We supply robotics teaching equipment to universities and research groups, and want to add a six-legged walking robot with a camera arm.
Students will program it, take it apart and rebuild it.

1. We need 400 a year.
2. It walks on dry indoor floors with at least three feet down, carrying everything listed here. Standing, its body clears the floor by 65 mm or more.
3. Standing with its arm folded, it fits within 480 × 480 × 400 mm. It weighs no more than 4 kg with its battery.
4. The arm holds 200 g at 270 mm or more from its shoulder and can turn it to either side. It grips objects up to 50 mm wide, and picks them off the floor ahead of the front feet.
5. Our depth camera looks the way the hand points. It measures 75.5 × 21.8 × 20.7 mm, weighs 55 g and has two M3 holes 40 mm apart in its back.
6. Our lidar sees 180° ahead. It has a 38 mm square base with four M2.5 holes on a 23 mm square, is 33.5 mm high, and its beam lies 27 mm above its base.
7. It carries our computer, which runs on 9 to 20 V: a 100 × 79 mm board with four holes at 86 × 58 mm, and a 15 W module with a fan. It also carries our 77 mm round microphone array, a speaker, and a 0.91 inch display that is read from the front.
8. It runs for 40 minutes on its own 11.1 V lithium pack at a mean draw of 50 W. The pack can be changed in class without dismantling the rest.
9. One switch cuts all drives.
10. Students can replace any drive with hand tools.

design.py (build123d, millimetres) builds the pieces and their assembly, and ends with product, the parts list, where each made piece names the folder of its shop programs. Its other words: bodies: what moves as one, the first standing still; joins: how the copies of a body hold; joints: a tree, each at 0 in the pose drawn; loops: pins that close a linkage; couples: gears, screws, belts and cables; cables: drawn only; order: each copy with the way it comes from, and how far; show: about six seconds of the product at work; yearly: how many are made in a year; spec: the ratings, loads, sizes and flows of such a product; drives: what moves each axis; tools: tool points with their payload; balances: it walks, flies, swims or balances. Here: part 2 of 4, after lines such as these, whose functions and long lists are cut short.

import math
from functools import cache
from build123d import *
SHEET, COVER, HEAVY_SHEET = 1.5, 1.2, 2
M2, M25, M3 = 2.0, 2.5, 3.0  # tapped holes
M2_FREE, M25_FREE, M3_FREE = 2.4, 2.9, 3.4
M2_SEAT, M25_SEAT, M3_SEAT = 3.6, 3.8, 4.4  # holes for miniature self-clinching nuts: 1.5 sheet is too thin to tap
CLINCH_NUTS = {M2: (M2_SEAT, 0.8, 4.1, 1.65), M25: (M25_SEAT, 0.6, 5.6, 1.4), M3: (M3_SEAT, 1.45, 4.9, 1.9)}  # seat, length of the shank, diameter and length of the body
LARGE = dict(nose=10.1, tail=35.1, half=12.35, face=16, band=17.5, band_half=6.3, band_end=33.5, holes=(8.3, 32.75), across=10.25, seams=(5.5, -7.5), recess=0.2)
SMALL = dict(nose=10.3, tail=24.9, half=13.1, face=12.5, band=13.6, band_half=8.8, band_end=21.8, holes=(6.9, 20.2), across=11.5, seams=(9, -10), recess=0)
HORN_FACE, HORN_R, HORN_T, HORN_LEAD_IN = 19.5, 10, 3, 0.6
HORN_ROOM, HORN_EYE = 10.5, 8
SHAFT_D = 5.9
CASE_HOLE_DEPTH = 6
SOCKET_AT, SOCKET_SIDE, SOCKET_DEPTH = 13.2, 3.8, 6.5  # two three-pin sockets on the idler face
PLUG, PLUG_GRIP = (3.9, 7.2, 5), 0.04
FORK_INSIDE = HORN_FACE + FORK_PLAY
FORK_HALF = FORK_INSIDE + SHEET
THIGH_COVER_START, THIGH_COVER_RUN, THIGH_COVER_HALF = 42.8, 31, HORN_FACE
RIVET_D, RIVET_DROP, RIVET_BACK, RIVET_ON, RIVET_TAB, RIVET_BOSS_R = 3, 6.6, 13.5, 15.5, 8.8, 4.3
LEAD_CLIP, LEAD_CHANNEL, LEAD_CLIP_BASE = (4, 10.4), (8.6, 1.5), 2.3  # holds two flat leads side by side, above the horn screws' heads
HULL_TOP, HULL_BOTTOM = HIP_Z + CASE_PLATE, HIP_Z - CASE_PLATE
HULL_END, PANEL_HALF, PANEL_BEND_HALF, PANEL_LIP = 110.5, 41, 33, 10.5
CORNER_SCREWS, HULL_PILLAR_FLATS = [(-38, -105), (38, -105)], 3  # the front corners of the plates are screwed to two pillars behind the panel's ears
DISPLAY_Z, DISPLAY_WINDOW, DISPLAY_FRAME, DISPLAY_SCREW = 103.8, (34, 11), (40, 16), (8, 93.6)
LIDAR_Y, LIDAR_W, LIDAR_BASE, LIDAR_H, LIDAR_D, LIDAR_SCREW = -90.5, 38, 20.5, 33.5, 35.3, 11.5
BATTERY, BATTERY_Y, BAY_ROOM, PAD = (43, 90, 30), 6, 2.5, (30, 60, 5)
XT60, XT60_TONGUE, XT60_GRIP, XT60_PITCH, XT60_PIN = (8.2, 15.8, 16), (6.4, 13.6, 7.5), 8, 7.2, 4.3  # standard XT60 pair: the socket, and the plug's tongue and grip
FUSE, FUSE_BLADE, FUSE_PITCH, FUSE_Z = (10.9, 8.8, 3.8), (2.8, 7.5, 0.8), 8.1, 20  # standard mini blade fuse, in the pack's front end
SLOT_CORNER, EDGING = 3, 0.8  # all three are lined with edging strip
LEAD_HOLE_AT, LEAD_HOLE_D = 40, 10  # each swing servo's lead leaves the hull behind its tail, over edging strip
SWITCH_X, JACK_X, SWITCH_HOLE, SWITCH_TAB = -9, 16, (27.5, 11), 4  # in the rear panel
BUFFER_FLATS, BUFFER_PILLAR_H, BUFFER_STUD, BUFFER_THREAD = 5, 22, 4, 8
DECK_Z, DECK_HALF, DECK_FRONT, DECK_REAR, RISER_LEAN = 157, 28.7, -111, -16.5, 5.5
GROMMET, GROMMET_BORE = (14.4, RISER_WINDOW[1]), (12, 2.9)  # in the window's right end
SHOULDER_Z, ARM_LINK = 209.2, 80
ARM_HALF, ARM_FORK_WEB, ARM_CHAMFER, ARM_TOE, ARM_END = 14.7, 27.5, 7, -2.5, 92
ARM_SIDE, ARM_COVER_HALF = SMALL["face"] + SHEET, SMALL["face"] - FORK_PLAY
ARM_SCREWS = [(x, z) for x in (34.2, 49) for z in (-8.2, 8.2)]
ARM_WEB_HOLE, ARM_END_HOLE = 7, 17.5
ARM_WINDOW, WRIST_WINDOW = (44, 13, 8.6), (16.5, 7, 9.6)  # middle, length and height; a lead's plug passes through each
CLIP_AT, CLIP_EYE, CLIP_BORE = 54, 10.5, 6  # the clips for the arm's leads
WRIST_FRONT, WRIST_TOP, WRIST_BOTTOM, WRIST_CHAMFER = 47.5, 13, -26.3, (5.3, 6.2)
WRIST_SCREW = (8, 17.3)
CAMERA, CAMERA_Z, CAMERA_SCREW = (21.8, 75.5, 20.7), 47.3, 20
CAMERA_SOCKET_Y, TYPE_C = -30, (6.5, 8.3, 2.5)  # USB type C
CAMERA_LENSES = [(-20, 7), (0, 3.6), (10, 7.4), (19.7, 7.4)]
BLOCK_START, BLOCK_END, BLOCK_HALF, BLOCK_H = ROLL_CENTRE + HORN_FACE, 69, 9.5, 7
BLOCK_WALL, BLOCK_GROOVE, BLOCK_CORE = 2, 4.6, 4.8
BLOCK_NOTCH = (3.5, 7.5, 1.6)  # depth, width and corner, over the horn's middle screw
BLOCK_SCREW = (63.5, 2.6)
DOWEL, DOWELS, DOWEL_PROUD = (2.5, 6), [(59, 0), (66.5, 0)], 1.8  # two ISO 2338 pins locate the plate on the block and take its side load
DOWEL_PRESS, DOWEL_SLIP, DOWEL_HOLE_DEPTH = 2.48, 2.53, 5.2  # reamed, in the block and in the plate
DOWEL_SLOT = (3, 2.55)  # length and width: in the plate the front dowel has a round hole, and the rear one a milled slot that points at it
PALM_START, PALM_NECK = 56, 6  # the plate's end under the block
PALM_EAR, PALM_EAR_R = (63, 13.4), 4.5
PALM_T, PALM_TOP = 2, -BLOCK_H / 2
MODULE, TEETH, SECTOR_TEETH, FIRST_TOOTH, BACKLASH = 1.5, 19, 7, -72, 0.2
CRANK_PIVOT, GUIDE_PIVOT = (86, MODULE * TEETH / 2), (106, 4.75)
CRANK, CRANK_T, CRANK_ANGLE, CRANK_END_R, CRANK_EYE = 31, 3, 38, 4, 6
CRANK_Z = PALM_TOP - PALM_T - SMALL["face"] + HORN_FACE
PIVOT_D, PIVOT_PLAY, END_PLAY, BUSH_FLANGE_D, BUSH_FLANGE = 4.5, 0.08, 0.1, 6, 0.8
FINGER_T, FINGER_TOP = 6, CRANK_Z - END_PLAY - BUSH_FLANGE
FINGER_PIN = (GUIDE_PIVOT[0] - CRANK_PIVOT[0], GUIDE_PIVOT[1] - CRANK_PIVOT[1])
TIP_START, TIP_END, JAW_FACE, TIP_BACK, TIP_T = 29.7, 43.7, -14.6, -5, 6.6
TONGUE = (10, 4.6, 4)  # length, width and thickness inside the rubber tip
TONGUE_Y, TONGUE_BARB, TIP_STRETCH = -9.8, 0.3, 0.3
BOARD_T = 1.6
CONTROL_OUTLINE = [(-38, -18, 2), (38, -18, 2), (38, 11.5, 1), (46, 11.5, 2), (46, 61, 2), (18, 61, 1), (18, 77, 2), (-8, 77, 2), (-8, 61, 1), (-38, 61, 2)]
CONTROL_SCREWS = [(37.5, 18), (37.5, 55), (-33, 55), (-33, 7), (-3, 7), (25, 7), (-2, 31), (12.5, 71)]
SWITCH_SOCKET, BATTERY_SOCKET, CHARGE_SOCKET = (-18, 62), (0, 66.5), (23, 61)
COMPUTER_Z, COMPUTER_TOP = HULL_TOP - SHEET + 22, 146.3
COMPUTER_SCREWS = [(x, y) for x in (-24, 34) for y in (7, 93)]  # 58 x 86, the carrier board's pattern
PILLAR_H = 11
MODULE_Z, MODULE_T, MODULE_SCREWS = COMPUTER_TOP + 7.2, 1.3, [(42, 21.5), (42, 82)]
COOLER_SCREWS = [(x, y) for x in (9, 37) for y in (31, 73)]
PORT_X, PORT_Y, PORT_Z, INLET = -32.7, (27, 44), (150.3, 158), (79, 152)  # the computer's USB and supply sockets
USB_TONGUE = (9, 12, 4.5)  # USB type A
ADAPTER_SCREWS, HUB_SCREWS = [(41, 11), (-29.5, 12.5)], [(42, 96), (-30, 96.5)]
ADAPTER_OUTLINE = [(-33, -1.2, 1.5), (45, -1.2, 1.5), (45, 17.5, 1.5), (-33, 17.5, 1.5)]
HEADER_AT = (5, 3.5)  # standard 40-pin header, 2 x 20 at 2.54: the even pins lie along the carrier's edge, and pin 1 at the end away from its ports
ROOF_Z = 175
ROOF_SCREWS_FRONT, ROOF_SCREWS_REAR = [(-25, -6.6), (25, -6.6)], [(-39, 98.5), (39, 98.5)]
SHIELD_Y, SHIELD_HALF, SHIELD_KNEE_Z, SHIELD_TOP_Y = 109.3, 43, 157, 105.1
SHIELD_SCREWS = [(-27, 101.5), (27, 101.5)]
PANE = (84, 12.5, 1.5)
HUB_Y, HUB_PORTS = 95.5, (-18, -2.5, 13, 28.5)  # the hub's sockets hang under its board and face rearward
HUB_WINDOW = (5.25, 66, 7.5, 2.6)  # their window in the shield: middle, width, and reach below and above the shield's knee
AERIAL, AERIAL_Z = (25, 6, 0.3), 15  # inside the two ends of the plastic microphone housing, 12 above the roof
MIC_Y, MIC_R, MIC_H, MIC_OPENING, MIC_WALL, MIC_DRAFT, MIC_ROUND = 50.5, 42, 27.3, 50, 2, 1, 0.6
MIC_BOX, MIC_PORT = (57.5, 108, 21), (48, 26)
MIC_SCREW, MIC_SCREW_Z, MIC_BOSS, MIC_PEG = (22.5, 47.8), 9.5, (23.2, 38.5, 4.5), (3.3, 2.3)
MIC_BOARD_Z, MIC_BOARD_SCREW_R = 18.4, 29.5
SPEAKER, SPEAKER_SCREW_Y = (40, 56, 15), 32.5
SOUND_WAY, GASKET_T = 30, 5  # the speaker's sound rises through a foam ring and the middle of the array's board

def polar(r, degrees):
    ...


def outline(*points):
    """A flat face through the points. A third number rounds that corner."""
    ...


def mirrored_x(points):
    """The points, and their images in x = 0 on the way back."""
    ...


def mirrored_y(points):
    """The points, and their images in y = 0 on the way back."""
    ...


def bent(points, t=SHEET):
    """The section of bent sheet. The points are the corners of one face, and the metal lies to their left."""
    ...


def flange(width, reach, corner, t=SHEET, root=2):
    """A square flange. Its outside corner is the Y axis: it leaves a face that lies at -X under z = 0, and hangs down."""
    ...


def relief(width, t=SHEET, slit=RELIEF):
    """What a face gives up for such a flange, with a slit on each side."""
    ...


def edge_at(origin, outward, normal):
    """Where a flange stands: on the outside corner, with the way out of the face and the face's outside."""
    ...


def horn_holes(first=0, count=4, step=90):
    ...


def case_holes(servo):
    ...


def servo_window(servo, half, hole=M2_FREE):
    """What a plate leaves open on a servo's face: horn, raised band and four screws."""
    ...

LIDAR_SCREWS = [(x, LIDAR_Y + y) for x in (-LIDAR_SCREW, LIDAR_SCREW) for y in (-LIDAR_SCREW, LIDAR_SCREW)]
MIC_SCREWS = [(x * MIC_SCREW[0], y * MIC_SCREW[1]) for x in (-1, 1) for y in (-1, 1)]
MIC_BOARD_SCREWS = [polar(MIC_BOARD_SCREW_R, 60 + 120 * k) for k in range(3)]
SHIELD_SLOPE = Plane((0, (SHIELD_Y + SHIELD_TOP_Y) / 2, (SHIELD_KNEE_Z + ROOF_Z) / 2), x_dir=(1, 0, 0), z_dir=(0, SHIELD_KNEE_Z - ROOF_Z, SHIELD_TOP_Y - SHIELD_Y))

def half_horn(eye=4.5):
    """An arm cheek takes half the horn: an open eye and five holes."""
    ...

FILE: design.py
def make_arm_side():
    """Half of an arm link: a foot for the fork, a side for the servo and a flap round its nose."""
    gap, bend = 0.75, (ARM_END - 2 * SHEET, ARM_SIDE - 2 * SHEET)
    with BuildPart() as side:
        extrude(bent([(ARM_END, gap + 0.5), (ARM_END, ARM_SIDE), (ARM_FORK_WEB, ARM_SIDE), (ARM_FORK_WEB, gap / 3)]), amount=ARM_HALF, both=True)
        with BuildSketch(Plane.XZ.offset(-ARM_SIDE)):
            with Locations(Pos(ARM_LINK, 0) * Rot(0, 0, 180)):
                add(servo_window(SMALL, SMALL["band_half"] + 0.3, M2_FREE - 0.2))
            with Locations((bend[0], 0)):
                Rectangle(5, 2 * ARM_HALF, align=(Align.MIN, Align.CENTER), mode=Mode.SUBTRACT)
            with Locations((ARM_WINDOW[0], 0)):
                RectangleRounded(*ARM_WINDOW[1:], 1.8)
            with Locations(*ARM_SCREWS):
                Circle(M25_FREE / 2)
        extrude(amount=SHEET, mode=Mode.SUBTRACT)
        chord = math.sqrt(HORN_ROOM ** 2 - (bend[0] - ARM_LINK) ** 2)  # the horn's opening runs on into the bend
        extrude(Pos(*bend) * outline((0, 0), polar(5, 40), (0, 5)), amount=chord, both=True, mode=Mode.SUBTRACT)
        with BuildSketch(Plane.YZ.offset(ARM_FORK_WEB)):
            Circle(ARM_WEB_HOLE / 2)
            with Locations(*horn_holes(-45, 2)):
                Circle(M2_SEAT / 2)
        extrude(amount=SHEET, mode=Mode.SUBTRACT)
        with BuildSketch(Plane.YZ.offset(ARM_END)):
            Circle(ARM_END_HOLE / 2)
        extrude(amount=-SHEET, mode=Mode.SUBTRACT)
    return side.part


def make_arm_cover():
    """Closes a link between its sides, above and below."""
    start, step, end, half = ARM_FORK_WEB + 2 * SHEET, 53, ARM_END - 2 * SHEET, ARM_COVER_HALF
    with BuildPart() as cover:
        with BuildSketch(Plane.XY.offset(ARM_HALF)):
            add(outline(*mirrored_y([(start, half - 0.1), (end, half - 0.1, 1)])))
            with Locations((63, 0)):
                SlotOverall(36, 1.5, mode=Mode.SUBTRACT)
            add(outline((36, -1.6), (36, 1.6), (38.8, 0)), mode=Mode.SUBTRACT)
        extrude(amount=-SHEET)
        with Locations(*[edge_at(((start + step) / 2, side * half, ARM_HALF), (0, side, 0), (0, 0, 1)) for side in (-1, 1)]):
            add(relief(step - start), mode=Mode.SUBTRACT)
            add(flange(step - start, 10.2, 1))
        with BuildSketch(Plane.XZ):
            with Locations(*ARM_SCREWS[1::2]):
                Circle(M25_SEAT / 2)
        extrude(amount=half, both=True, mode=Mode.SUBTRACT)
    return cover.part


def make_wrist_housing():
    """A fork on the pitch horns, folded round the roll servo."""
    front = Plane.YZ.offset(WRIST_FRONT)
    back, inward = WRIST_CHAMFER
    with BuildPart() as wrist:
        extrude(bent(mirrored_y([(ARM_TOE, -FORK_HALF), (WRIST_FRONT - back, -FORK_HALF), (WRIST_FRONT, inward - FORK_HALF)])), amount=30, both=True)
        with BuildSketch(Plane.XZ):
            add(outline((WRIST_FRONT, WRIST_TOP), (ARM_TOE, WRIST_TOP, 1.5), (ARM_TOE, -ARM_HALF, 1.5), (26.3, -ARM_HALF, 1), (39, WRIST_BOTTOM, 2), (WRIST_FRONT, WRIST_BOTTOM)))
            add(half_horn(), mode=Mode.SUBTRACT)
            with Locations((WRIST_WINDOW[0], -0.5)):
                RectangleRounded(*WRIST_WINDOW[1:], 0.8, mode=Mode.SUBTRACT)
        extrude(amount=FORK_HALF, both=True, mode=Mode.INTERSECT)
        extrude(front * outline(*mirrored_x([(11.7, WRIST_TOP - 1), (11.7, 18, 1), (8.7, 21, 1)])), amount=-SHEET)
        with BuildSketch(front):
            with Locations(Rot(0, 0, -90)):
                add(servo_window(SMALL, SMALL["band_half"] + 0.3, M2_FREE - 0.2))
            with Locations(WRIST_SCREW, (-WRIST_SCREW[0], WRIST_SCREW[1])):
                Circle(M25_FREE / 2)
        extrude(amount=-SHEET, mode=Mode.SUBTRACT)
    return wrist.part


def make_camera_bracket():
    """Stands behind the wrist's front, between two gussets, and carries the camera by its back."""
    face, half, foot, top = WRIST_FRONT - SHEET, 13.8, WRIST_TOP + 0.6, 30
    with BuildPart() as bracket:
        extrude(Pos(0, 0, foot) * bent(mirrored_y([(30, -half), (face, -half)])), amount=top - foot)
        extrude(Plane.XZ * outline((face, foot), (face - 5, foot), (30, top - 4, 1.5), (30, top, 1.5), (face, top)), amount=half, both=True, mode=Mode.INTERSECT)
        with BuildSketch(Plane.YZ.offset(face)):  # its head behind the camera
            neck = half - 2.5 * SHEET
            add(outline(*mirrored_x([(neck, top - 1), (neck, CAMERA_Z - 8, 2), (CAMERA_SCREW + 5, CAMERA_Z - 5, 3), (CAMERA_SCREW + 5, CAMERA_Z + 5, 3)])))
        extrude(amount=-SHEET)
        with BuildSketch(Plane.YZ.offset(face)):
            with Locations((CAMERA_SCREW, CAMERA_Z), (-CAMERA_SCREW, CAMERA_Z)):
                Circle(M3_FREE / 2)
            with Locations(WRIST_SCREW, (-WRIST_SCREW[0], WRIST_SCREW[1])):
                Circle(M25_SEAT / 2)
        extrude(amount=-SHEET, mode=Mode.SUBTRACT)
    return bracket.part


# ---------------------------------------------------------------- gripper

def block_outline():
    deep, wide, corner = BLOCK_NOTCH
    return outline(*mirrored_y([(BLOCK_START + deep, wide / 2, corner), (BLOCK_START, wide / 2), (BLOCK_START, BLOCK_HALF), (BLOCK_END, BLOCK_HALF, 3)]))


def make_gripper_block():
    """Joins the roll horn to the gripper's plate. The horn screws lie in its side grooves, and two dowels stand in its underside."""
    with BuildPart() as block:
        extrude(block_outline(), amount=BLOCK_H / 2, both=True)
        with BuildSketch(Plane.YZ.offset(BLOCK_START + BLOCK_WALL)):
            with Locations(*[(side * (BLOCK_CORE + 5), 0) for side in (-1, 1)]):
                SlotOverall(10, BLOCK_GROOVE)
        extrude(amount=BLOCK_END - BLOCK_START, mode=Mode.SUBTRACT)
        with BuildSketch(Plane.YZ.offset(BLOCK_START)):
            with Locations(*horn_holes(0, 2, 180)):
                Circle(M2_FREE / 2)
        extrude(amount=BLOCK_WALL, mode=Mode.SUBTRACT)
        with BuildSketch():
            with Locations(BLOCK_SCREW, (BLOCK_SCREW[0], -BLOCK_SCREW[1])):
                Circle(M25 / 2)
        extrude(amount=BLOCK_H, both=True, mode=Mode.SUBTRACT)
        with BuildSketch(Plane.XY.offset(PALM_TOP)):
            with Locations(*DOWELS):
                Circle(DOWEL_PRESS / 2)
        extrude(amount=DOWEL_HOLE_DEPTH, mode=Mode.SUBTRACT)
    return block.part


def make_gripper_plate():
    """Carries the servo beneath it, and three pivots on top. The idle post's play in its hole sets the cranks' mesh."""
    (x, y), r = PALM_EAR, PALM_EAR_R
    with BuildPart() as plate:
        with BuildSketch(Plane.XY.offset(PALM_TOP)):
            root = [(x - r, -y - r, r), (x - r, -PALM_NECK, 0.8), (PALM_START, -PALM_NECK, 1.5), (PALM_START, PALM_NECK, 1.5), (x - r, PALM_NECK, 0.8), (x - r, y + r, r)]
            add(outline(*root, (66, y + r, 3), (77, 27.5, 6), (95, 27.5, 6), (101, 19, 4), (101, 10, 1), (110.5, 8.8, 4), (110.5, -8.8, 4),
                        (101, -10, 1), (91, -19.5, 4), (81, -19.5, 4), (75, -12.5, 1), (x + r, -12.5, 0.8), (x + r, -y - r, r)))
            with Locations(Pos(*CRANK_PIVOT) * Rot(0, 0, -90)):
                add(servo_window(SMALL, SMALL["band_half"] + 0.3, M2_FREE - 0.2), mode=Mode.SUBTRACT)
            with Locations(BLOCK_SCREW, (BLOCK_SCREW[0], -BLOCK_SCREW[1]), (x, y), (x, -y)):
                Circle(M25_FREE / 2, mode=Mode.SUBTRACT)
            with Locations(DOWELS[0]):
                SlotOverall(*DOWEL_SLOT, mode=Mode.SUBTRACT)
            with Locations(DOWELS[1]):
                Circle(DOWEL_SLIP / 2, mode=Mode.SUBTRACT)
            with Locations(GUIDE_PIVOT, (GUIDE_PIVOT[0], -GUIDE_PIVOT[1]), (CRANK_PIVOT[0], -CRANK_PIVOT[1])):
                Circle(M3_FREE / 2, mode=Mode.SUBTRACT)
        extrude(amount=-PALM_T)
    return plate.part


def crank_outline(first_tooth):
    """A sector of involute teeth (20 degrees) with round roots, and an arm along X."""
    pitch_r, step = MODULE * TEETH / 2, 360 / TEETH
    base_r, tip_r, root_r = pitch_r * math.cos(math.radians(20)), pitch_r + MODULE, pitch_r - 1.25 * MODULE

    def half_tooth(r):
        involute = lambda radius: math.degrees(math.tan(math.acos(base_r / radius)) - math.acos(base_r / radius))
        return step / 4 - math.degrees(BACKLASH / 4 / pitch_r) + involute(pitch_r) - involute(r)

    flank = [(r, half_tooth(r)) for r in (base_r, (base_r + tip_r) / 2, tip_r)]
    middles = [first_tooth - k * step for k in range(SECTOR_TEETH)]
    run_out = step / 2 - flank[0][1]
    with BuildSketch() as sketch:
        with BuildLine():
            for middle in middles:
                ThreePointArc(*[polar(r, middle + half) for r, half in flank])
                Line(polar(tip_r, middle + flank[2][1]), polar(tip_r, middle - flank[2][1]))
                ThreePointArc(*[polar(r, middle - half) for r, half in flank])
            for middle in middles[:-1]:
                ThreePointArc(polar(base_r, middle - flank[0][1]), polar(root_r, middle - step / 2), polar(base_r, middle - step + flank[0][1]))
            for middle, way in ((middles[0], 1), (middles[-1], -1)):
                ThreePointArc(polar(base_r, middle + way * flank[0][1]), polar(root_r + 0.3, middle + way * (step / 2 - 0.7 * run_out)), polar(root_r, middle + way * step / 2))
            ThreePointArc(polar(root_r, middles[0] + step / 2), polar(root_r, 45), polar(root_r, middles[-1] - step / 2))
        make_face()
        add(outline(*mirrored_y([(0, 5.5), (CRANK, CRANK_END_R)])))
        with Locations((CRANK, 0)):
            Circle(CRANK_END_R)
        fillet([v for v in sketch.vertices() if 10 < v.X < root_r and 3 < abs(v.Y) < 6], 1.5)
    return sketch.sketch


def make_drive_crank():
    with BuildPart() as crank:
        with BuildSketch():
            add(crank_outline(FIRST_TOOTH))
            Circle(CRANK_EYE / 2, mode=Mode.SUBTRACT)
            with Locations(*horn_holes(0, 2, 180)):
                Circle(M2_FREE / 2, mode=Mode.SUBTRACT)
            with Locations((CRANK, 0)):
                Circle(PIVOT_D / 2, mode=Mode.SUBTRACT)
        extrude(amount=CRANK_T)
    return crank.part


def make_idle_crank():
    """Goes in turned over, with its teeth half a pitch on."""
    with BuildPart() as crank:
        with BuildSketch():
            add(crank_outline(FIRST_TOOTH + 180 / TEETH))
            with Locations((0, 0), (CRANK, 0)):
                Circle(PIVOT_D / 2, mode=Mode.SUBTRACT)
        extrude(amount=CRANK_T)
    return crank.part


def make_guide_link():
    with BuildPart() as link:
        with BuildSketch():
            Rectangle(CRANK, 4.6, align=(Align.MIN, Align.CENTER))
            with Locations((0, 0), (CRANK, 0)):
                Circle(CRANK_END_R)
                Circle(PIVOT_D / 2, mode=Mode.SUBTRACT)
        extrude(amount=CRANK_T)
    return link.part


def finger_outline():
    x, y = FINGER_PIN
    side = TONGUE[1] / 2
    return outline((-2.1, 5.5, 3.9), (-5.5, -1.7, 3.9), (x - 2, y - 3.6, 4), (x + 2.5, y - 3.6, 3), (x + 5.5, TONGUE_Y - side, 3), (TIP_START + 2, TONGUE_Y - side),
                   (TIP_START + TONGUE[0], TONGUE_Y - side - TONGUE_BARB, 1), (TIP_START + TONGUE[0], TONGUE_Y + side + TONGUE_BARB, 1), (TIP_START + 2, TONGUE_Y + side),
                   (TIP_START, TONGUE_Y + side, 1.6), (TIP_START, TIP_BACK - 0.2), (x + 1, TIP_BACK - 0.2, 6))


def make_finger():
    """The origin is on the crank's pin, at half the thickness. The same finger, turned over, serves the other side."""
    with BuildPart() as finger:
        extrude(finger_outline(), amount=FINGER_T / 2, both=True)
        with Locations(*[(TIP_START, TONGUE_Y, side * (TONGUE[2] / 2 + 1)) for side in (-1, 1)]):
            Box(20, 20, 2, align=(Align.MIN, Align.CENTER, Align.CENTER), mode=Mode.SUBTRACT)
        with Locations((0, 0), FINGER_PIN):
            Cylinder(M3 / 2, FINGER_T, mode=Mode.SUBTRACT)
    return finger.part

def make_finger_tip():
    """A rubber sleeve, stretched over the finger's tongue, whose end is flared to keep it on."""
    start = TIP_START + 1.7
    with BuildPart() as tip:
        extrude(outline((start, JAW_FACE), (TIP_END, JAW_FACE, 1.2), (TIP_END, TIP_BACK, 7.5), (start, TIP_BACK)), amount=TIP_T / 2, both=True)
        with Locations((start, TONGUE_Y, 0)):
            Box(TIP_START + TONGUE[0] + 0.2 - start, TONGUE[1] - TIP_STRETCH, TONGUE[2] - TIP_STRETCH, align=(Align.MIN, Align.CENTER, Align.CENTER), mode=Mode.SUBTRACT)
    return tip.part


POST_FLANGE = CRANK_Z - END_PLAY - PALM_TOP
JOURNAL_D, JOURNAL_L, BUSH_BORE = PIVOT_D - PIVOT_PLAY, CRANK_T + 2 * END_PLAY, 3.1


def pivot_sleeve(flange_h, bore_d):
    """A screw's head seats on its end; the crank or link turns on it, with end play."""
    bore, journal, top = bore_d / 2, JOURNAL_D / 2, flange_h + JOURNAL_L
    with BuildPart() as sleeve:
        section = outline((bore, 0), (BUSH_FLANGE_D / 2, 0), (BUSH_FLANGE_D / 2, flange_h), (journal, flange_h), (journal, top - 0.2), (journal - 0.2, top), (bore, top))
        revolve(Plane.XZ * section, Axis.Z)
    return sleeve.part


def make_pivot_post():
    """Tapped through. A guide link's is held by one screw and a nut under the plate, the idle crank's by a screw from each end."""
    return pivot_sleeve(POST_FLANGE, M3)


def make_pivot_bush():
    return pivot_sleeve(BUSH_FLANGE, BUSH_BORE)


# ---------------------------------------------------------------- boards, roof and microphone housing

def make_control_board():
    with BuildPart() as board:
        with BuildSketch():
            add(outline(*CONTROL_OUTLINE))
            with Locations(*CONTROL_SCREWS):
                Circle(1.35, mode=Mode.SUBTRACT)
            with Locations(*COMPUTER_SCREWS[::2]):
                Circle(2.6, mode=Mode.SUBTRACT)
            with Locations(BATTERY_SOCKET):
                with GridLocations(0, XT60_PITCH, 1, 2):
                    Circle(XT60_PIN / 2 + 0.1, mode=Mode.SUBTRACT)
        extrude(amount=BOARD_T)
    return board.part


def make_adapter_board():
    """Sits on the computer's 40-pin header, and brings its buses out to sockets."""
    with BuildPart() as board:
        with BuildSketch():
            add(outline(*ADAPTER_OUTLINE))
            with Locations(*ADAPTER_SCREWS):
                Circle(1.35, mode=Mode.SUBTRACT)
        extrude(amount=BOARD_T)
    return board.part


def make_rear_shield():
    """Closes the stack behind, and carries the roof. The hub's sockets are reached through its lower window, by which the cooler's air leaves."""
    with BuildPart() as shield:
        section = [(97, HULL_TOP), (SHIELD_Y, HULL_TOP), (SHIELD_Y, SHIELD_KNEE_Z), (SHIELD_TOP_Y, ROOF_Z), (94.5, ROOF_Z)]
        extrude(Plane.YZ * bent(section), amount=SHIELD_HALF, both=True)
        face = mirrored_x([(32.5, HULL_TOP), (32.5, HULL_TOP + 3.2), (SHIELD_HALF, 129, 2), (SHIELD_HALF, ROOF_Z)])
        extrude(Plane.XZ * outline(*face), amount=-HULL_END, mode=Mode.INTERSECT)
        x, width, below, above = HUB_WINDOW
        with BuildSketch(SHIELD_SLOPE):
            RectangleRounded(64, 7, 2)
            with Locations((x, -math.dist(*section[2:4]) / 2)):
                RectangleRounded(width, 2 * above, 0.8)
        extrude(amount=2 * SHEET, mode=Mode.SUBTRACT)
        with BuildSketch(Plane.XZ.offset(-SHIELD_Y)):
            with Locations((x, SHIELD_KNEE_Z - below / 2)):
                RectangleRounded(width, below, 0.8)
        extrude(amount=SHEET, mode=Mode.SUBTRACT)
        with BuildSketch(Plane.XY.offset(HULL_TOP)):
            with Locations(*SHIELD_SCREWS):
                Circle(M3_SEAT / 2)
        extrude(amount=SHEET, mode=Mode.SUBTRACT)
        with BuildSketch(Plane.XY.offset(ROOF_Z)):
            with Locations(*ROOF_SCREWS_REAR):
                Circle(M3_SEAT / 2)
            with Locations(*[(side * MIC_SCREW[0], MIC_Y + MIC_SCREW[1] - 2) for side in (-1, 1)]):  # room for the microphone housing's nuts
                SlotCenterToCenter(4, 6, rotation=90)
        extrude(amount=-SHEET, mode=Mode.SUBTRACT)
    return shield.part


def make_shield_pane():
    with BuildPart() as pane:
        with BuildSketch():
            RectangleRounded(*PANE[:2], 1)
        extrude(amount=PANE[2])
    return pane.part


def make_roof():
    with BuildPart() as roof:
        with BuildSketch():
            port_x, port_y = MIC_PORT[0] + 0.5, MIC_PORT[1] / 2
            add(outline(*mirrored_x([(DECK_HALF, -12.3, 2), (SHIELD_HALF, 3, 3), (SHIELD_HALF, MIC_Y - port_y - 5, 1), (port_x, MIC_Y - port_y, 1), (port_x, MIC_Y + port_y, 1),
                                     (SHIELD_HALF, MIC_Y + port_y + 5, 1), (SHIELD_HALF, SHIELD_TOP_Y - 0.5, 2)])))
            with Locations(*ROOF_SCREWS_FRONT, *ROOF_SCREWS_REAR):
                Circle(M3_FREE / 2, mode=Mode.SUBTRACT)
            with Locations((0, MIC_Y)):
                with Locations(*MIC_SCREWS):
                    Circle(M3_SEAT / 2, mode=Mode.SUBTRACT)
                with Locations((0, SPEAKER_SCREW_Y), (0, -SPEAKER_SCREW_Y)):
                    Circle(M25_SEAT / 2, mode=Mode.SUBTRACT)
                with Locations((-30, 0)):  # way for the array's and the aerials' leads
                    SlotOverall(18, 10, rotation=90, mode=Mode.SUBTRACT)
        extrude(amount=SHEET)
    return roof.part


def make_speaker_gasket():
    """Foam between the speaker and the array's board, squeezed by a third, which keeps the sound from the microphones"""
    with BuildPart() as gasket:
        with BuildSketch():
            Circle(SPEAKER[0] / 2)
            Circle(SOUND_WAY / 2, mode=Mode.SUBTRACT)
        extrude(amount=GASKET_T)
    return gasket.part


def drafted_post(radius, bottom, top):
    """A round body that narrows upward by the draft."""
    return Solid.make_cone(radius, radius - (top - bottom) * math.tan(math.radians(MIC_DRAFT)), top - bottom, Plane.XY.offset(bottom))


def drafted_block(x0, x1, y0, y1, bottom, top, corner, draft=MIC_DRAFT):
    """A block with round corners that narrows upward by the draft."""
    lean = (top - bottom) * math.tan(math.radians(draft))
    rims = [Pos(0, 0, z) * outline((x0 + d, y0 + d, corner - d), (x1 - d, y0 + d, corner - d), (x1 - d, y1 - d, corner - d), (x0 + d, y1 - d, corner - d)) for z, d in ((bottom, 0), (top, lean))]
    return Solid.make_loft([rim.outer_wire() for rim in rims], ruled=True)


@cache
def mic_body(wall=0):
    """The housing's outside, or with wall the room in it: a drum on a speaker box, with a socket bay and four ears."""
    half_x, half_y = MIC_BOX[0] / 2, MIC_BOX[1] / 2
    with BuildPart() as body:
        for room in (drafted_post(MIC_R - wall, 0, MIC_H - wall), drafted_block(wall - half_x, half_x - wall, wall - half_y, half_y - wall, 0, MIC_BOX[2] - wall, 4 - wall),
                     drafted_block(30, MIC_PORT[0] - wall, wall - MIC_PORT[1] / 2, MIC_PORT[1] / 2 - wall, 0, MIC_H - wall, 3 - wall)):
            add(room.fillet(MIC_ROUND, room.edges().group_by(Axis.Z)[-1]) if wall else room)
        for x in (-1, 1):
            add(Pos(x * MIC_BOSS[0], MIC_BOSS[1]) * drafted_post(MIC_PEG[0] - wall, MIC_BOX[2] - 4, MIC_H + MIC_PEG[1] - wall))
            for y in (-1, 1):
                add(Pos(x * MIC_BOSS[0], y * MIC_BOSS[1]) * drafted_post(MIC_BOSS[2] - wall, MIC_BOX[2] - 4, MIC_H - wall))
                inner_x, inner_y = MIC_SCREW[0] - 3.6 - wall, MIC_SCREW[1] - 3.6 - wall
                corner = drafted_block(*sorted((x * inner_x, x * 40)), *sorted((y * inner_y, y * 65)), MIC_SCREW_Z - wall, MIC_BOX[2] + 0.1, 3 + wall, -MIC_DRAFT)
                add(corner, mode=Mode.SUBTRACT)
    return body.part


def mic_openings():
    """The sound opening, six microphone notches, the screw holes and the holes in the two front bosses."""
    with BuildPart() as openings:
        add(Solid.make_cone(MIC_OPENING / 2, MIC_OPENING / 2 + 0.1, 4, Plane.XY.offset(MIC_H - MIC_WALL)))
        with PolarLocations(0, 6, 30):
            add(drafted_block(33, 46, -3.5, 3.5, MIC_BOX[2] + 0.4, MIC_H + 1, 3, -3))
        with Locations(*MIC_SCREWS):
            add(Solid.make_cone(M3_FREE / 2, M3_FREE / 2 + 0.1, MIC_SCREW_Z))
        with Locations(*[(x * MIC_BOSS[0], -MIC_BOSS[1], MIC_H - MIC_WALL) for x in (-1, 1)]):
            add(Solid.make_cone(1.2, 1.25, MIC_WALL))
    return openings.part


def mic_bosses():
    with BuildPart() as bosses:
        with Locations(*MIC_SCREWS):
            add(Solid.make_cone(2.9, 3.05, MIC_SCREW_Z - 1))
        seat = MIC_BOARD_Z + BOARD_T
        with Locations(*MIC_BOARD_SCREWS):
            add(Solid.make_cone(2.4, 2.5, MIC_H - 1 - seat, Plane.XY.offset(seat)))
    return bosses.part


def mic_pilots():
    with BuildPart() as pilots:
        with Locations(*MIC_BOARD_SCREWS):
            add(Solid.make_cylinder(0.88, 5.7, Plane.XY.offset(MIC_BOARD_Z + BOARD_T)))
    return pilots.part


def make_microphone_housing():
    with BuildPart() as housing:
        add(mic_body())
        add(mic_body(MIC_WALL), mode=Mode.SUBTRACT)
        add(mic_bosses())
        add(mic_openings(), mode=Mode.SUBTRACT)
        add(mic_pilots(), mode=Mode.SUBTRACT)
    return housing.part


# ---------------------------------------------------------------- bought pieces

UP = (Align.CENTER, Align.CENTER, Align.MIN)
DOWN = (Align.CENTER, Align.CENTER, Align.MAX)
BEFORE, BEHIND = (Align.CENTER, Align.MAX, Align.CENTER), (Align.CENTER, Align.MIN, Align.CENTER)
FUSE_SOCKET = Pos(0, FUSE[1] - BATTERY[1] / 2, FUSE_Z)
LIDAR_SOCKET = Pos(-LIDAR_W / 2, 2, 5) * Rot(0, 90, 0)  # each socket's Z points inward
DISPLAY_INLET = Pos(0, 5 + PLUG[2], 0) * Rot(90, 0, 0)
PAN_HEADS = {2: (4, 1.6), 2.2: (4.2, 1.8), 2.5: (5, 2.1), 3: (5.6, 2.4)}  # ISO 7045
KNURL_BITE = 0.09
JAM_NUT = (5.5, M3, 1.5)  # ISO 4035
BUTTON_HEADS = {2.5: (4.7, 1.4, 1.5), 3: (5.7, 1.65, 2)}  # ISO 7380


def pan_screw(d, length):
    head, high = PAN_HEADS[d]
    with BuildPart() as screw:
        revolve(Plane.XZ * outline((0, -length), (0.38 * d, -length), (d / 2, 0.12 * d - length), (d / 2, 0), (head / 2, 0), (head / 2, 0.45 * high), (0.3 * head, high), (0, high)), Axis.Z)
        with Locations((0, 0, high)):
            for turn in (0, 90):
                Box(0.55 * head, 0.14 * head, 0.55 * high, rotation=(0, 0, turn), align=DOWN, mode=Mode.SUBTRACT)
    return screw.part


def button_screw(d, length):
    head, high, key = BUTTON_HEADS[d]
    with BuildPart() as screw:
        revolve(Plane.XZ * outline((0, -length), (0.38 * d, -length), (d / 2, 0.12 * d - length), (d / 2, 0), (head / 2, 0), (head / 2, 0.15 * high), (0.43 * head, 0.5 * high), (0.22 * head, high), (0, high)), Axis.Z)
        with BuildSketch(Plane.XY.offset(high)):
            RegularPolygon(key / 2, 6, major_radius=False)
        extrude(amount=-0.6 * high, mode=Mode.SUBTRACT)
    return screw.part


def countersunk_screw(d, length):
    head, high = 2.24 * d, 0.62 * d  # ISO 10642
    with BuildPart() as screw:
        revolve(Plane.XZ * outline((0, -length), (0.38 * d, -length), (d / 2, 0.12 * d - length), (d / 2, -high), (head / 2, 0), (0, 0)), Axis.Z)
        with BuildSketch():
            RegularPolygon(0.325 * d, 6, major_radius=False)
        extrude(amount=-0.7 * high, mode=Mode.SUBTRACT)
    return screw.part


def make_dowel():
    with BuildPart() as dowel:
        Cylinder(DOWEL[0] / 2, DOWEL[1], align=UP)
        chamfer(dowel.edges().filter_by(GeomType.CIRCLE), DOWEL[0] / 10)
    return dowel.part


def tube(bore, outside, length, align=UP):
    with BuildPart() as part:
        Cylinder(outside / 2, length, align=align)
        Cylinder(bore / 2, length, align=align, mode=Mode.SUBTRACT)
    return part.part


def nut(flats, bore, length):
    corner = flats / 2 / math.cos(math.radians(30))
    bevel = (corner - flats / 2) * math.tan(math.radians(30))
    with BuildPart() as part:
        with BuildSketch():
            RegularPolygon(flats / 2, 6, major_radius=False)
            Circle(bore / 2, mode=Mode.SUBTRACT)
        extrude(amount=length)
        revolve(Plane.XZ * outline((0, 0), (flats / 2, 0), (2 * corner - flats / 2, 2 * bevel), (2 * corner - flats / 2, length - 2 * bevel), (flats / 2, length), (0, length)), Axis.Z, mode=Mode.INTERSECT)
    return part.part


def clinch_nut(thread):
    """The body stands on z = 0, and the shank goes down into the sheet."""
    seat, shank_l, body, body_l = CLINCH_NUTS[thread]
    shank = seat + KNURL_BITE  # its knurl is drawn plain, and less deep than it bites
    with BuildPart() as part:
        revolve(Plane.XZ * outline((thread / 2, -shank_l), (shank / 2, -shank_l), (shank / 2, 0), (body / 2, 0), (body / 2, body_l), (thread / 2, body_l)), Axis.Z)
    return part.part


def edging(slot):
    """Strip of U section round an opening in the hull top. The origin is half way through the sheet."""
    rim = lambda out: RectangleRounded(slot[2] + 2 * out, slot[3] + 2 * out, SLOT_CORNER + out, mode=Mode.PRIVATE)
    with BuildPart() as strip:
        with BuildSketch():
            add(rim(1.2))
            add(rim(-EDGING), mode=Mode.SUBTRACT)
        extrude(amount=SHEET / 2 + EDGING, both=True)
        with BuildSketch():
            add(rim(2))
            add(rim(0), mode=Mode.SUBTRACT)
        extrude(amount=SHEET / 2, both=True, mode=Mode.SUBTRACT)
    return strip.part


def make_belly_edging():
    """The same strip round the end of a leg's lead hole, where the hip servo's tail shuts it in. The origin is the middle of that end."""
    r, t = LEAD_HOLE_D / 2, SHEET / 2
    section = outline(*mirrored_y([(r, t), (r + 1.2, t), (r + 1.2, t + EDGING), (r - EDGING, t + EDGING)]))
    with BuildPart() as strip:
        revolve(Plane.YZ * section, Axis.Z, revolution_arc=-180)
        for turn in (0, 180):
            extrude(Rot(0, 0, turn) * Plane.YZ.location * section, amount=LEAD_HOLE_AT - LARGE["tail"], dir=(-1, 0, 0))
    return strip.part


def make_aerial():
    with BuildPart() as aerial:
        Box(*AERIAL, align=UP)
    return aerial.part


def make_board_pillar():
    with BuildPart() as pillar:
        with BuildSketch():
            RegularPolygon(2, 6, major_radius=False)
        extrude(amount=PILLAR_H)
        Cylinder(M25 / 2, 4, align=DOWN)
        with Locations((0, 0, PILLAR_H)):
            Cylinder(M25 / 2, 6, align=DOWN, mode=Mode.SUBTRACT)
    return pillar.part


def make_hull_pillar():
    with BuildPart() as pillar:
        with BuildSketch():
            RegularPolygon(HULL_PILLAR_FLATS / 2, 6, major_radius=False)
        extrude(amount=LARGE["face"], both=True)
        with Locations((0, 0, LARGE["face"]), (0, 0, -LARGE["face"])):
            Cylinder(M2 / 2, 2 * CASE_HOLE_DEPTH, mode=Mode.SUBTRACT)
    return pillar.part


def make_buffer_pillar():
    """Its stud points down, into the insert of a rubber foot."""
    with BuildPart() as pillar:
        with BuildSketch():
            RegularPolygon(BUFFER_FLATS / 2, 6, major_radius=False)
        extrude(amount=BUFFER_PILLAR_H)
        Cylinder(M3 / 2, BUFFER_STUD, align=DOWN)
        with Locations((0, 0, BUFFER_PILLAR_H)):
            Cylinder(M3 / 2, BUFFER_THREAD, align=DOWN, mode=Mode.SUBTRACT)
    return pillar.part


def make_push_rivet():
    grip = FORK_HALF - THIGH_COVER_HALF + COVER
    with BuildPart() as rivet:
        revolve(Plane.XZ * outline((0, -grip - 2), (1.1, -grip - 2), (1.9, -grip - 0.4), (1.9, -grip), (RIVET_D / 2, -grip), (RIVET_D / 2, 0), (3.2, 0), (3.2, 0.4), (2, 1.5, 4), (0, 1.5)), Axis.Z)
    return rivet.part


def servo_case(size, twin=True):
    """Three shells with a raised band on each face. The output is on +Z, the tail on +X, the sockets on the idler side."""
    nose, tail, half, face = size["nose"], size["tail"], size["half"], size["face"]
    plan = lambda less: outline(*mirrored_y([(less - nose, half - 2.3 - less), (2.3 + less - nose, half - less), (tail - less, half - less, 1.2)]))
    with BuildPart() as case:
        extrude(plan(0), amount=face, both=True)
        for seam in size["seams"]:
            extrude(Pos(0, 0, seam) * (plan(-0.5) - plan(0.2)), amount=0.15, both=True, mode=Mode.SUBTRACT)
        with Locations((size["holes"][0] - 2.6, 0, face), (size["holes"][0] - 2.6, 0, -face)):  # the nose is lower, under the horns
            Box(30, 40, 2.6, align=(Align.MAX, Align.CENTER, Align.CENTER), mode=Mode.SUBTRACT)
        if not twin:  # the rim of the bottom lid
            extrude(Pos(0, 0, -face) * plan(-0.3), amount=1.2)
        for side, start in ((1, HORN_ROOM + 0.5), (-1, SOCKET_AT + 3.3))[:1 + twin]:
            extrude(Pos(0, 0, side * face) * outline(*mirrored_y([(start, size["band_half"]), (size["band_end"], size["band_half"], 0.8)])), amount=side * (size["band"] - face))
            if size["recess"]:  # the shallow field in each band
                field = outline(*mirrored_y([(start + 3, size["band_half"] - 1), (size["band_end"] - 1, size["band_half"] - 1)]))
                extrude(Pos(0, 0, side * size["band"]) * field, amount=-side * size["recess"], mode=Mode.SUBTRACT)
        with Locations(*[(x, y, side * face) for x, y in case_holes(size) for side in (1, -1)[:1 + twin]]):
            Cylinder(M2 / 2, 2 * CASE_HOLE_DEPTH, mode=Mode.SUBTRACT)
        with Locations(*[(2.9 - nose, y, side * (face - 1.3)) for y in (2.9 - half, half - 2.9) for side in (-1, 1)]):  # the shells' own screws
            Cylinder(1.2, 2, mode=Mode.SUBTRACT)
        with Locations((SOCKET_AT, SOCKET_SIDE, -face), (SOCKET_AT, -SOCKET_SIDE, -face)):
            Box(PLUG[0], PLUG[1], 2 * SOCKET_DEPTH, mode=Mode.SUBTRACT)
        with Locations((0, 0, 0 if twin else face)):
            Cylinder(SHAFT_D / 2 + 0.04, 2 * face, mode=Mode.SUBTRACT)
    return case.part


def horn_recess(twin):
    return 1 if twin else 2.6


def servo_output(size, twin=True):
    """The shaft with its driven horn and, on a twin-shaft servo, its idler horn."""
    # The idler turns freely on its own boss, but bears sideways: so both cheeks of a fork bend together, and its web does not twist alone.
    # It is drawn in one piece with the shaft
    shaft, under, hub = SHAFT_D / 2, HORN_FACE - HORN_T, size["face"] - 1.2
    end = [(shaft, hub), (4.2, hub), (4.2, under - 0.6), (4.8, under), (HORN_R, under), (HORN_R, HORN_FACE - HORN_LEAD_IN), (HORN_R - HORN_LEAD_IN, HORN_FACE), (3.2, HORN_FACE),
           (3.2, HORN_FACE - horn_recess(twin)), (M3 / 2, HORN_FACE - horn_recess(twin)), (M3 / 2, HORN_FACE - horn_recess(twin) - 7), (0, HORN_FACE - horn_recess(twin) - 7)]
    section = [(r, -z) for r, z in reversed(end)] + end if twin else [(0, 0.1), (shaft, 0.1), *end]
    with BuildPart() as output:
        revolve(Plane.XZ * outline(*section), Axis.Z)
        with Locations(*horn_holes()):
            Cylinder(M2 / 2, 2 * HORN_FACE, mode=Mode.SUBTRACT)
    return output.part


def keyed_plug():
    with BuildPart() as plug:
        Box(PLUG[0], PLUG[1] + PLUG_GRIP, PLUG[2], align=UP)
        with Locations((PLUG[0] / 2, 0, 0)):  # its key
            Box(1, 3, 2 * PLUG[2], mode=Mode.SUBTRACT)
    return plug.part


def make_lidar():
    with BuildPart() as lidar:
        with BuildSketch():
            RectangleRounded(LIDAR_W, LIDAR_W, 3.5)
        extrude(amount=LIDAR_BASE)
        chamfer(lidar.edges().group_by(Axis.Z)[-1], 0.8)
        Cylinder(LIDAR_D / 2, LIDAR_H, align=UP)
        fillet(lidar.edges().group_by(Axis.Z)[-1], 1)
        with BuildSketch(Plane.XY.offset(LIDAR_BASE - 3)):  # the seam of the base's lid, and the lid's four screws
            RectangleRounded(LIDAR_W + 1, LIDAR_W + 1, 4)
            RectangleRounded(LIDAR_W - 0.5, LIDAR_W - 0.5, 3.25, mode=Mode.SUBTRACT)
        extrude(amount=0.3, mode=Mode.SUBTRACT)
        with Locations((0, 0, LIDAR_BASE)):
            with GridLocations(30, 30, 2, 2):
                Cylinder(2, 1.4, align=DOWN, mode=Mode.SUBTRACT)
                with Locations((0, 0, -0.3)):
                    Cylinder(1.5, 1.1, align=DOWN)
        with Locations((LIDAR_D / 2, 0, 27)):  # window for the laser and its receiver
            Box(5, 14, 7, mode=Mode.SUBTRACT)
        with Locations(LIDAR_SOCKET):
            Box(*PLUG, align=UP, mode=Mode.SUBTRACT)
        with Locations(*[(x, y - LIDAR_Y) for x, y in LIDAR_SCREWS]):
            Cylinder(M25 / 2, 6, align=UP, mode=Mode.SUBTRACT)
    return lidar.part


def make_display():
    """The origin is in the middle of the glass, on the panel's inner face."""
    with BuildPart() as display:
        with Locations((0, 0, -3.5)):
            Box(40, 5, 22, align=(Align.CENTER, Align.MIN, Align.CENTER))
        Box(DISPLAY_WINDOW[0] - 0.8, 1, DISPLAY_WINDOW[1] - 0.8, align=(Align.CENTER, Align.MAX, Align.CENTER))
        with BuildSketch(Plane.XZ):
            with Locations(*[(side * DISPLAY_SCREW[0], DISPLAY_SCREW[1] - DISPLAY_Z) for side in (-1, 1)]):
                Circle(M3 / 2)
        extrude(amount=-5, mode=Mode.SUBTRACT)
        with Locations(DISPLAY_INLET):
            Box(PLUG[0] + 2, PLUG[1] + 2, PLUG[2], align=UP)
            Box(*PLUG, align=UP, mode=Mode.SUBTRACT)
    return display.part


def make_battery():
    with BuildPart() as battery:
        Box(*BATTERY, align=UP)
        fillet(battery.edges(), 2)
        with Locations(FUSE_SOCKET):
            Box(FUSE[0] + 4, FUSE[1], FUSE[2] + 4, align=BEFORE, mode=Mode.SUBTRACT)
            with GridLocations(FUSE_PITCH, 0, 2, 1):
                Box(FUSE_BLADE[0], FUSE_BLADE[1] + 0.5, FUSE_BLADE[2] - PLUG_GRIP, align=BEHIND, mode=Mode.SUBTRACT)
    return battery.part


def make_fuse():
    with BuildPart() as fuse:
        Box(*FUSE, align=BEFORE)
        with GridLocations(FUSE_PITCH, 0, 2, 1):
            Box(*FUSE_BLADE, align=BEHIND)
    return fuse.part


def xt60_outline(size):
    """Two cut corners key the pair."""
    x, y = size[0] / 2, size[1] / 2
    return outline(*mirrored_x([(x, -y), (x, y - 0.6 * x), (0.4 * x, y)]))


def make_battery_socket():
    """The origin is on the control board's underside."""
    with BuildPart() as socket:
        extrude(xt60_outline(XT60), amount=-XT60[2])
        extrude(Pos(0, 0, -XT60[2]) * xt60_outline(XT60_TONGUE), amount=XT60_TONGUE[2], mode=Mode.SUBTRACT)
        with GridLocations(0, XT60_PITCH, 1, 2):
            Cylinder(XT60_PIN / 2, 2 * BOARD_T, align=UP)
    return socket.part


def make_battery_plug():
    with BuildPart() as plug:
        extrude(xt60_outline(XT60), amount=-XT60_GRIP)
        extrude(xt60_outline([size + PLUG_GRIP for size in XT60_TONGUE]), amount=XT60_TONGUE[2] - 0.2)
    return plug.part


def make_switch():
    wide, high = SWITCH_HOLE
    with BuildPart() as switch:
        Box(wide - 0.1, high - 0.1, 11, align=DOWN)
        extrude(Plane.XZ * outline(*mirrored_x([(wide / 2 + 0.4, -SHEET), (wide / 2 - 0.1, -7)])), amount=3, both=True)  # its two catches
        Box(wide + 3, high + 3, 2, align=UP)
        extrude(Plane.XZ * outline((-11.5, 2), (11.5, 2), (11.5, 5.5), (0, 3.2), (-11.5, 3)), amount=4.5, both=True)
        with Locations((-SWITCH_TAB, 0, -11), (SWITCH_TAB, 0, -11)):
            Box(0.8, 6.3, 6.1, align=DOWN)
    return switch.part


def make_jack():
    with BuildPart() as jack:
        revolve(Plane.XZ * outline((0, -13), (3.25, -13), (3.25, -8), (4, -8), (4, 0), (5, 0), (5, 2), (2.8, 2), (2.8, -7), (1, -7), (1, 0), (0, 0)), Axis.Z)
    return jack.part


def make_computer():
    """A carrier board of 100 x 79 on its plastic frame, with the module's socket and the ports on the right."""
    under = COMPUTER_TOP - BOARD_T
    with BuildPart() as computer:
        with BuildSketch(Plane.XY.offset(COMPUTER_Z)):
            with Locations((6.8, 50)):
                RectangleRounded(78, 97, 3)
                RectangleRounded(72, 78, 2, mode=Mode.SUBTRACT)
        extrude(amount=3)
        with Locations(*[(x, y, COMPUTER_Z) for x, y in COMPUTER_SCREWS + ADAPTER_SCREWS + HUB_SCREWS]):
            Cylinder(2.6, under - COMPUTER_Z, align=UP)
        with Locations((6.8, 50, under)):
            Box(79, 100, BOARD_T, align=UP)
        with Locations((*HEADER_AT, COMPUTER_TOP)):
            Box(50.8, 5, 2.4, align=UP)
        with Locations((1, 50.5, COMPUTER_TOP)):
            Box(7, 72, 9.2, align=UP)
        with Locations((4.5, 51.7, MODULE_Z)):
            Box(6, 67.2, MODULE_T + 0.05, align=UP, mode=Mode.SUBTRACT)
        with Locations(*[(PORT_X + 8.7, y, COMPUTER_TOP) for y in (*PORT_Y, 62)]):
            Box(17.4, 14.5, 15.5, align=UP)
        with Locations(*[(PORT_X, y, z) for y in PORT_Y for z in PORT_Z], (PORT_X, 62, PORT_Z[0] + 3)):
            Box(2 * USB_TONGUE[0], *USB_TONGUE[1:], mode=Mode.SUBTRACT)
        with Locations((PORT_X + 6.7, INLET[0], COMPUTER_TOP)):
            Box(13.4, 9, 11, align=UP)
        with Locations((PORT_X, *INLET)):
            Cylinder(2.75, 18, rotation=(0, 90, 0), mode=Mode.SUBTRACT)
        with Locations(*[(x, y, COMPUTER_TOP) for x, y in MODULE_SCREWS]):
            Cylinder(2.3, MODULE_Z - COMPUTER_TOP, align=UP)
        with Locations(*[(x, y, MODULE_Z) for x, y in MODULE_SCREWS]):
            Cylinder(M25 / 2, 5.5, align=DOWN, mode=Mode.SUBTRACT)
        with Locations((42, 62, COMPUTER_TOP)):
            Box(2.5, 30.5, 3, align=UP)
            with Locations((2.2, 0, 0)):  # this socket's row of pins, and the small parts before it
                with GridLocations(0, 2.54, 1, 12):
                    Box(1.9, 0.7, 0.7, align=UP)
            with Locations((1.5, -26, 0)):
                with GridLocations(0, 4, 1, 4):
                    Box(3.2, 1.6, 1.6, align=UP)
        with Locations(*[(x, y, COMPUTER_Z) for x, y in COMPUTER_SCREWS]):
            Cylinder(M3_FREE / 2, COMPUTER_TOP - COMPUTER_Z, align=UP, mode=Mode.SUBTRACT)
        with Locations(*[(x, y, COMPUTER_TOP) for x, y in ADAPTER_SCREWS + HUB_SCREWS]):
            Cylinder(M25 / 2, 5.5, align=DOWN, mode=Mode.SUBTRACT)
    return computer.part


def make_module():
    """The processor module's board, 67 x 44.4."""
    with BuildPart() as module:
        with BuildSketch(Plane.XY.offset(MODULE_Z)):
            with Locations((1.6, 51.7)):
                Rectangle(44.4, 67, align=(Align.MIN, Align.CENTER))
            with Locations(*MODULE_SCREWS):
                Circle(M25_FREE / 2, mode=Mode.SUBTRACT)
            with Locations(*COOLER_SCREWS):
                Circle(M2_FREE / 2, mode=Mode.SUBTRACT)
        extrude(amount=MODULE_T)
    return module.part


def make_cooler():
    """Its finned sink, with the fan let into the top."""
    bottom = MODULE_Z + MODULE_T
    with BuildPart() as cooler:
        section = [(5, 0), (44, 0), (44, 9.3), (42.5, 9.3), (42.5, 11.7), (39.5, 12.5), (39.5, 15), (36, 17), (5, 17)]
        extrude(Plane.XZ.offset(-23.5) * Pos(0, bottom) * outline(*section), amount=-58.5)
        with Locations((21.5, 53, bottom + 3)):
            with GridLocations(3.4, 0, 9, 1):
                Box(2, 70, 12, align=UP, mode=Mode.SUBTRACT)
        with Locations((21, 53, bottom + 17)):
            Cylinder(14, 2, align=DOWN, mode=Mode.SUBTRACT)
            Cylinder(6, 10, align=DOWN)
        with Locations(*[(x, y, bottom) for x, y in MODULE_SCREWS]):
            Cylinder(3.2, 20, align=UP, mode=Mode.SUBTRACT)
        with Locations(*[(x, y, bottom) for x, y in COOLER_SCREWS]):
            Cylinder(2.2, 6, align=UP)
            Cylinder(M2 / 2, 4, align=UP, mode=Mode.SUBTRACT)
    return cooler.part


def make_usb_hub():
    with BuildPart() as hub:
        with Locations((6.3, HUB_Y, 0)):
            Box(80, 15, BOARD_T, align=UP)
        with Locations(*[(x, HUB_Y + 2, 0) for x in HUB_PORTS]):
            Box(13.2, 14, 5.7, align=DOWN)
            with Locations((0, 7, -2.85)):
                Box(USB_TONGUE[1], 2 * USB_TONGUE[0], USB_TONGUE[2], mode=Mode.SUBTRACT)
        with Locations(*HUB_SCREWS):
            Cylinder(M25_FREE / 2, BOARD_T, align=UP, mode=Mode.SUBTRACT)
    return hub.part


def make_usb_plug():
    """An angled plug. The origin is on the socket's mouth, and the tongue points along X."""
    with BuildPart() as plug:
        Box(11, 15, 7, align=(Align.MAX, Align.CENTER, Align.CENTER))
        fillet(plug.edges().filter_by(Axis.X), 1.5)
        Box(*USB_TONGUE[:2], USB_TONGUE[2] + PLUG_GRIP, align=(Align.MIN, Align.CENTER, Align.CENTER))
    return plug.part


def make_camera_plug():
    with BuildPart() as plug:
        for wide, high, length in ((TYPE_C[1] + PLUG_GRIP, TYPE_C[2] + PLUG_GRIP, TYPE_C[0]), (11, 6, -10)):
            with BuildSketch(Plane.YZ):
                SlotOverall(wide, high, rotation=90)
            extrude(amount=length)
    return plug.part


def make_supply_plug():
    with BuildPart() as plug:
        barrel = (5.5 + PLUG_GRIP) / 2
        revolve(outline((-9, 0), (-9, 3), (-7, 4), (0, 4), (0, barrel), (9, barrel), (9, 0)), Axis.X)
    return plug.part


def make_grommet():
    """Slit along its open end, so that it goes round the four leads after their plugs have passed. It grips them."""
    with BuildPart() as grommet:
        for start, thick, lip in ((-1, 1, 1), (0, SHEET, 0), (SHEET, 1, 1)):
            with BuildSketch(Plane.XY.offset(start)):
                SlotOverall(GROMMET[0] + 2 * lip, GROMMET[1] + 2 * lip)
                SlotOverall(*GROMMET_BORE, mode=Mode.SUBTRACT)
                Rectangle(GROMMET[0], 0.2, align=(Align.MIN, Align.CENTER), mode=Mode.SUBTRACT)
            extrude(amount=thick)
    return grommet.part

def make_cable_clip():
    """Its eye is open, and the leads are pressed into it from the side."""
    with BuildPart() as clip:
        with BuildSketch(Plane.YZ):
            add(outline(*mirrored_x([(6, 0), (6, 1.2), (1.5, 2.5), (1.5, CLIP_EYE)])))
            with Locations((0, CLIP_EYE)):
                Circle(CLIP_BORE / 2 + 1)
                Circle(CLIP_BORE / 2, mode=Mode.SUBTRACT)
                Rectangle(2.2, CLIP_BORE, align=(Align.CENTER, Align.MIN), mode=Mode.SUBTRACT)
        extrude(amount=2.5, both=True)
    return clip.part


def make_lead_clip():
    """The leads run along X. Each is slid under its lip through the gap in the middle."""
    (long, wide), (room, high) = LEAD_CLIP, LEAD_CHANNEL
    under, top = LEAD_CLIP_BASE + high, LEAD_CLIP_BASE + high + 0.8
    with BuildPart() as clip:
        section = mirrored_x([(wide / 2, 0), (wide / 2, top, 1), (1.2, top), (1.2, under), (room / 2, under), (room / 2, LEAD_CLIP_BASE)])
        extrude(Plane.YZ * outline(*section), amount=long / 2, both=True)
    return clip.part


def make_microphone_array():
    with BuildPart() as array:
        Cylinder(38.5, BOARD_T, align=UP)
        with Locations((0, 0, BOARD_T)):
            with PolarLocations(35.5, 6, 30):
                Box(3, 3.8, 1.1, align=UP)
            with Locations((26, 0)):
                Box(10, 10, 1.5, align=UP)
        Cylinder(SOUND_WAY / 2, BOARD_T, align=UP, mode=Mode.SUBTRACT)
        with Locations(*MIC_BOARD_SCREWS):
            Cylinder(1.25, BOARD_T, align=UP, mode=Mode.SUBTRACT)
    return array.part


def make_speaker():
    with BuildPart() as speaker:
        with BuildSketch():
            SlotCenterToCenter(2 * SPEAKER_SCREW_Y, 8, rotation=90)
            with Locations((0, SPEAKER_SCREW_Y), (0, -SPEAKER_SCREW_Y)):
                Circle(M25_FREE / 2, mode=Mode.SUBTRACT)
        extrude(amount=2)
        Box(*SPEAKER, align=UP)
        with Locations((0, 0, SPEAKER[2])):
            Cone(9, SOUND_WAY / 2 - 0.5, 3, align=DOWN, mode=Mode.SUBTRACT)
    return speaker.part


def make_camera():
    """The origin is in the middle of its back; it looks along X."""
    deep, wide, high = CAMERA
    with BuildPart() as camera:
        with BuildSketch(Plane.YZ):
            SlotOverall(wide, high)
        extrude(amount=deep)
        fillet([e for group in camera.edges().group_by(Axis.X)[::2] for e in group], 1.2)
        with BuildSketch(Plane.YZ.offset(deep)):
            SlotOverall(wide - 5, high - 5)
        extrude(amount=-1.5, mode=Mode.SUBTRACT)
        with BuildSketch(Plane.XY.offset(high / 2)):
            with Locations((11.7, 0)):
                with GridLocations(0, 3, 1, 17):
                    SlotOverall(10.8, 1.3)
        extrude(amount=-1.5, mode=Mode.SUBTRACT)
        with BuildSketch(Plane.YZ):
            with Locations((CAMERA_SCREW, 0), (-CAMERA_SCREW, 0)):
                Circle(M3 / 2)
        extrude(amount=6, mode=Mode.SUBTRACT)
        with BuildSketch(Plane.YZ):
            with Locations((CAMERA_SOCKET_Y, 0)):
                SlotOverall(*TYPE_C[1:], rotation=90)
        extrude(amount=TYPE_C[0], mode=Mode.SUBTRACT)
    return camera.part


def make_camera_window():
    deep, wide, high = CAMERA
    with BuildPart() as window:
        with BuildSketch(Plane.YZ.offset(deep - 1.5)):
            SlotOverall(wide - 5, high - 5)
        extrude(amount=1.4)
        for y, d in CAMERA_LENSES:
            with Locations(Pos(deep - 0.1, y, 0) * Rot(0, 90, 0)):
                Cone(d / 3, d / 2, 1, align=DOWN, mode=Mode.SUBTRACT)
                with Locations((0, 0, -1)):  # the lens in its hood
                    Cone(d / 4, d / 7, 0.6, align=UP)
    return window.part


# ---------------------------------------------------------------- where each copy goes, and in what order

PLACES, BODIES, JOINS, JOINTS, DRIVES, ORDER = {}, {"hull": []}, [], [], [], []
WORLD = Location()
X, Y, Z = Vector(1, 0, 0), Vector(0, 1, 0), Vector(0, 0, 1)
# The elbow's has the small case and motor with steel gears of 1.75 times the ratio: 21 kg cm, and that much slower
# Peak is the stall torque, at 3 A in the large servos and 1.1 A in the others. The maker gives no rated torque: it is taken as two fifths of that.
RATINGS = {"Large": {"rated": 1.4, "peak": 3.4, "speed": 333}, "Elbow": {"rated": 0.84, "peak": 2.1, "speed": 170}, "Small": {"rated": 0.5, "peak": 1.2, "speed": 300}}


def point(frame, *at):
    return [round(v, 3) for v in (frame * Pos(*at)).position]


def heading(frame, way):
    return [round(v, 6) for v in ((frame * Pos(way)).position - frame.position).normalized()]


def place(piece, body, *spots):
    """Books copies of a piece on a body, and gives their names."""
    first = len(PLACES.setdefault(piece, [])) + 1
    PLACES[piece] += spots
    names = [f"{piece}-{first + k}" for k in range(len(spots))]
    BODIES.setdefault(body, []).extend(names)
    return names


def put(copies, frame=WORLD, way=None, travel=40):
    return {"put": copies} if way is None else {"put": copies, "from": heading(frame, way), "travel": travel}


def group(name, steps):
    """Books what is built aside, and gives its name for a later step."""
    ORDER.append({"group": name, "steps": steps})
    return ["@" + name]


def screws(piece, body, frame, way, points):
    """One step: screws whose heads bear at the points and face that way."""
    return put(place(piece, body, *[frame * Plane(p, z_dir=way).location for p in points]), frame, way, 20)


def with_nuts(piece, body, frame, *rows):
    """A sheet piece, built aside with its clinch nuts. A row is a thread, the way that its nuts face, their places and the way out of the piece."""
    sheet = place(piece, body, frame)
    steps = [put(sheet)]
    for thread, way, points, out in rows:
        nuts = place(f"Clinch nut M{thread:g}", body, *[frame * Plane(p, z_dir=way).location for p in points])
        JOINS.extend([nut, *sheet, "press"] for nut in nuts)  # pressed in after anodising
        steps.append({"put": nuts, "path": [[2 * v for v in heading(frame, way)], [70 * v for v in heading(frame, out)]]})
    return group(f"{sheet[0]} with nuts", steps)


def level(points, z, origin=(0, 0)):
    return [(origin[0] + x, origin[1] + y, z) for x, y in points]


def both_sides(piece, body, frame, half, points):
    """Two steps: screws at the points (x, z), from -Y and from +Y."""
    return [screws(piece, body, frame, Y * side, [(x, side * half, z) for x, z in points]) for side in (-1, 1)]


def horn_screws(body, frame, holes, colour="Black", sheet=SHEET):
    """A fork's screws in both horns; they draw its cheeks home, which takes up the scatter of its bends. The frame's Z is the servo's axis."""
    steps = []
    for side in (1, -1):
        steps.append(screws(f"{colour} screw M3x6", body, frame, Z * side, [(0, 0, side * (HORN_FACE - horn_recess(True)))]))
        steps.append(screws(f"{colour} screw M2x{math.ceil(sheet + 2.5)}", body, frame, Z * side, level(holes, side * (FORK_INSIDE + sheet))))
    return steps


def servo(kind, joint, on, moves, case_body, case_at, output_at, axis, limits):
    """Books a servo with its joint and its drive; gives the names of its case and its output."""
    output_body = moves if case_body == on else on
    copies = place(f"{kind} servo case", case_body, case_at) + place(f"{kind} servo output", output_body, output_at)
    JOINTS.append({"name": joint, "type": "hinge", "on": on, "moves": moves, "at": point(case_at, 0, 0, 0), "axis": axis, "range": limits})
    DRIVES.append({"joint": joint, "by": copies, **RATINGS["Small" if kind == "Hand" else kind]})
    return copies


def plugs(case, body, frame, size, sides=(-1, 1)):
    """One step: the leads' plugs in a servo's sockets."""
    copies = place("Servo plug", body, *[frame * Pos(SOCKET_AT, side * SOCKET_SIDE, SOCKET_DEPTH - size["face"] - PLUG[2]) for side in sides])
    JOINS.extend([copy, case, "press"] for copy in copies)
    return put(copies, frame, -Z, 12)


def lead_clip(on, body, frame, x, y):
    """One step: a clip for a leg's leads, stuck on a face that lies at y in the frame."""
    side = math.copysign(1, y)
    clip = place("Lead clip", body, frame * Pos(x, y, 0) * Rot(-90 * side, 0, 0))
    JOINS.append([*clip, on, "glue"])
    return put(clip, frame, Y * side, 10)
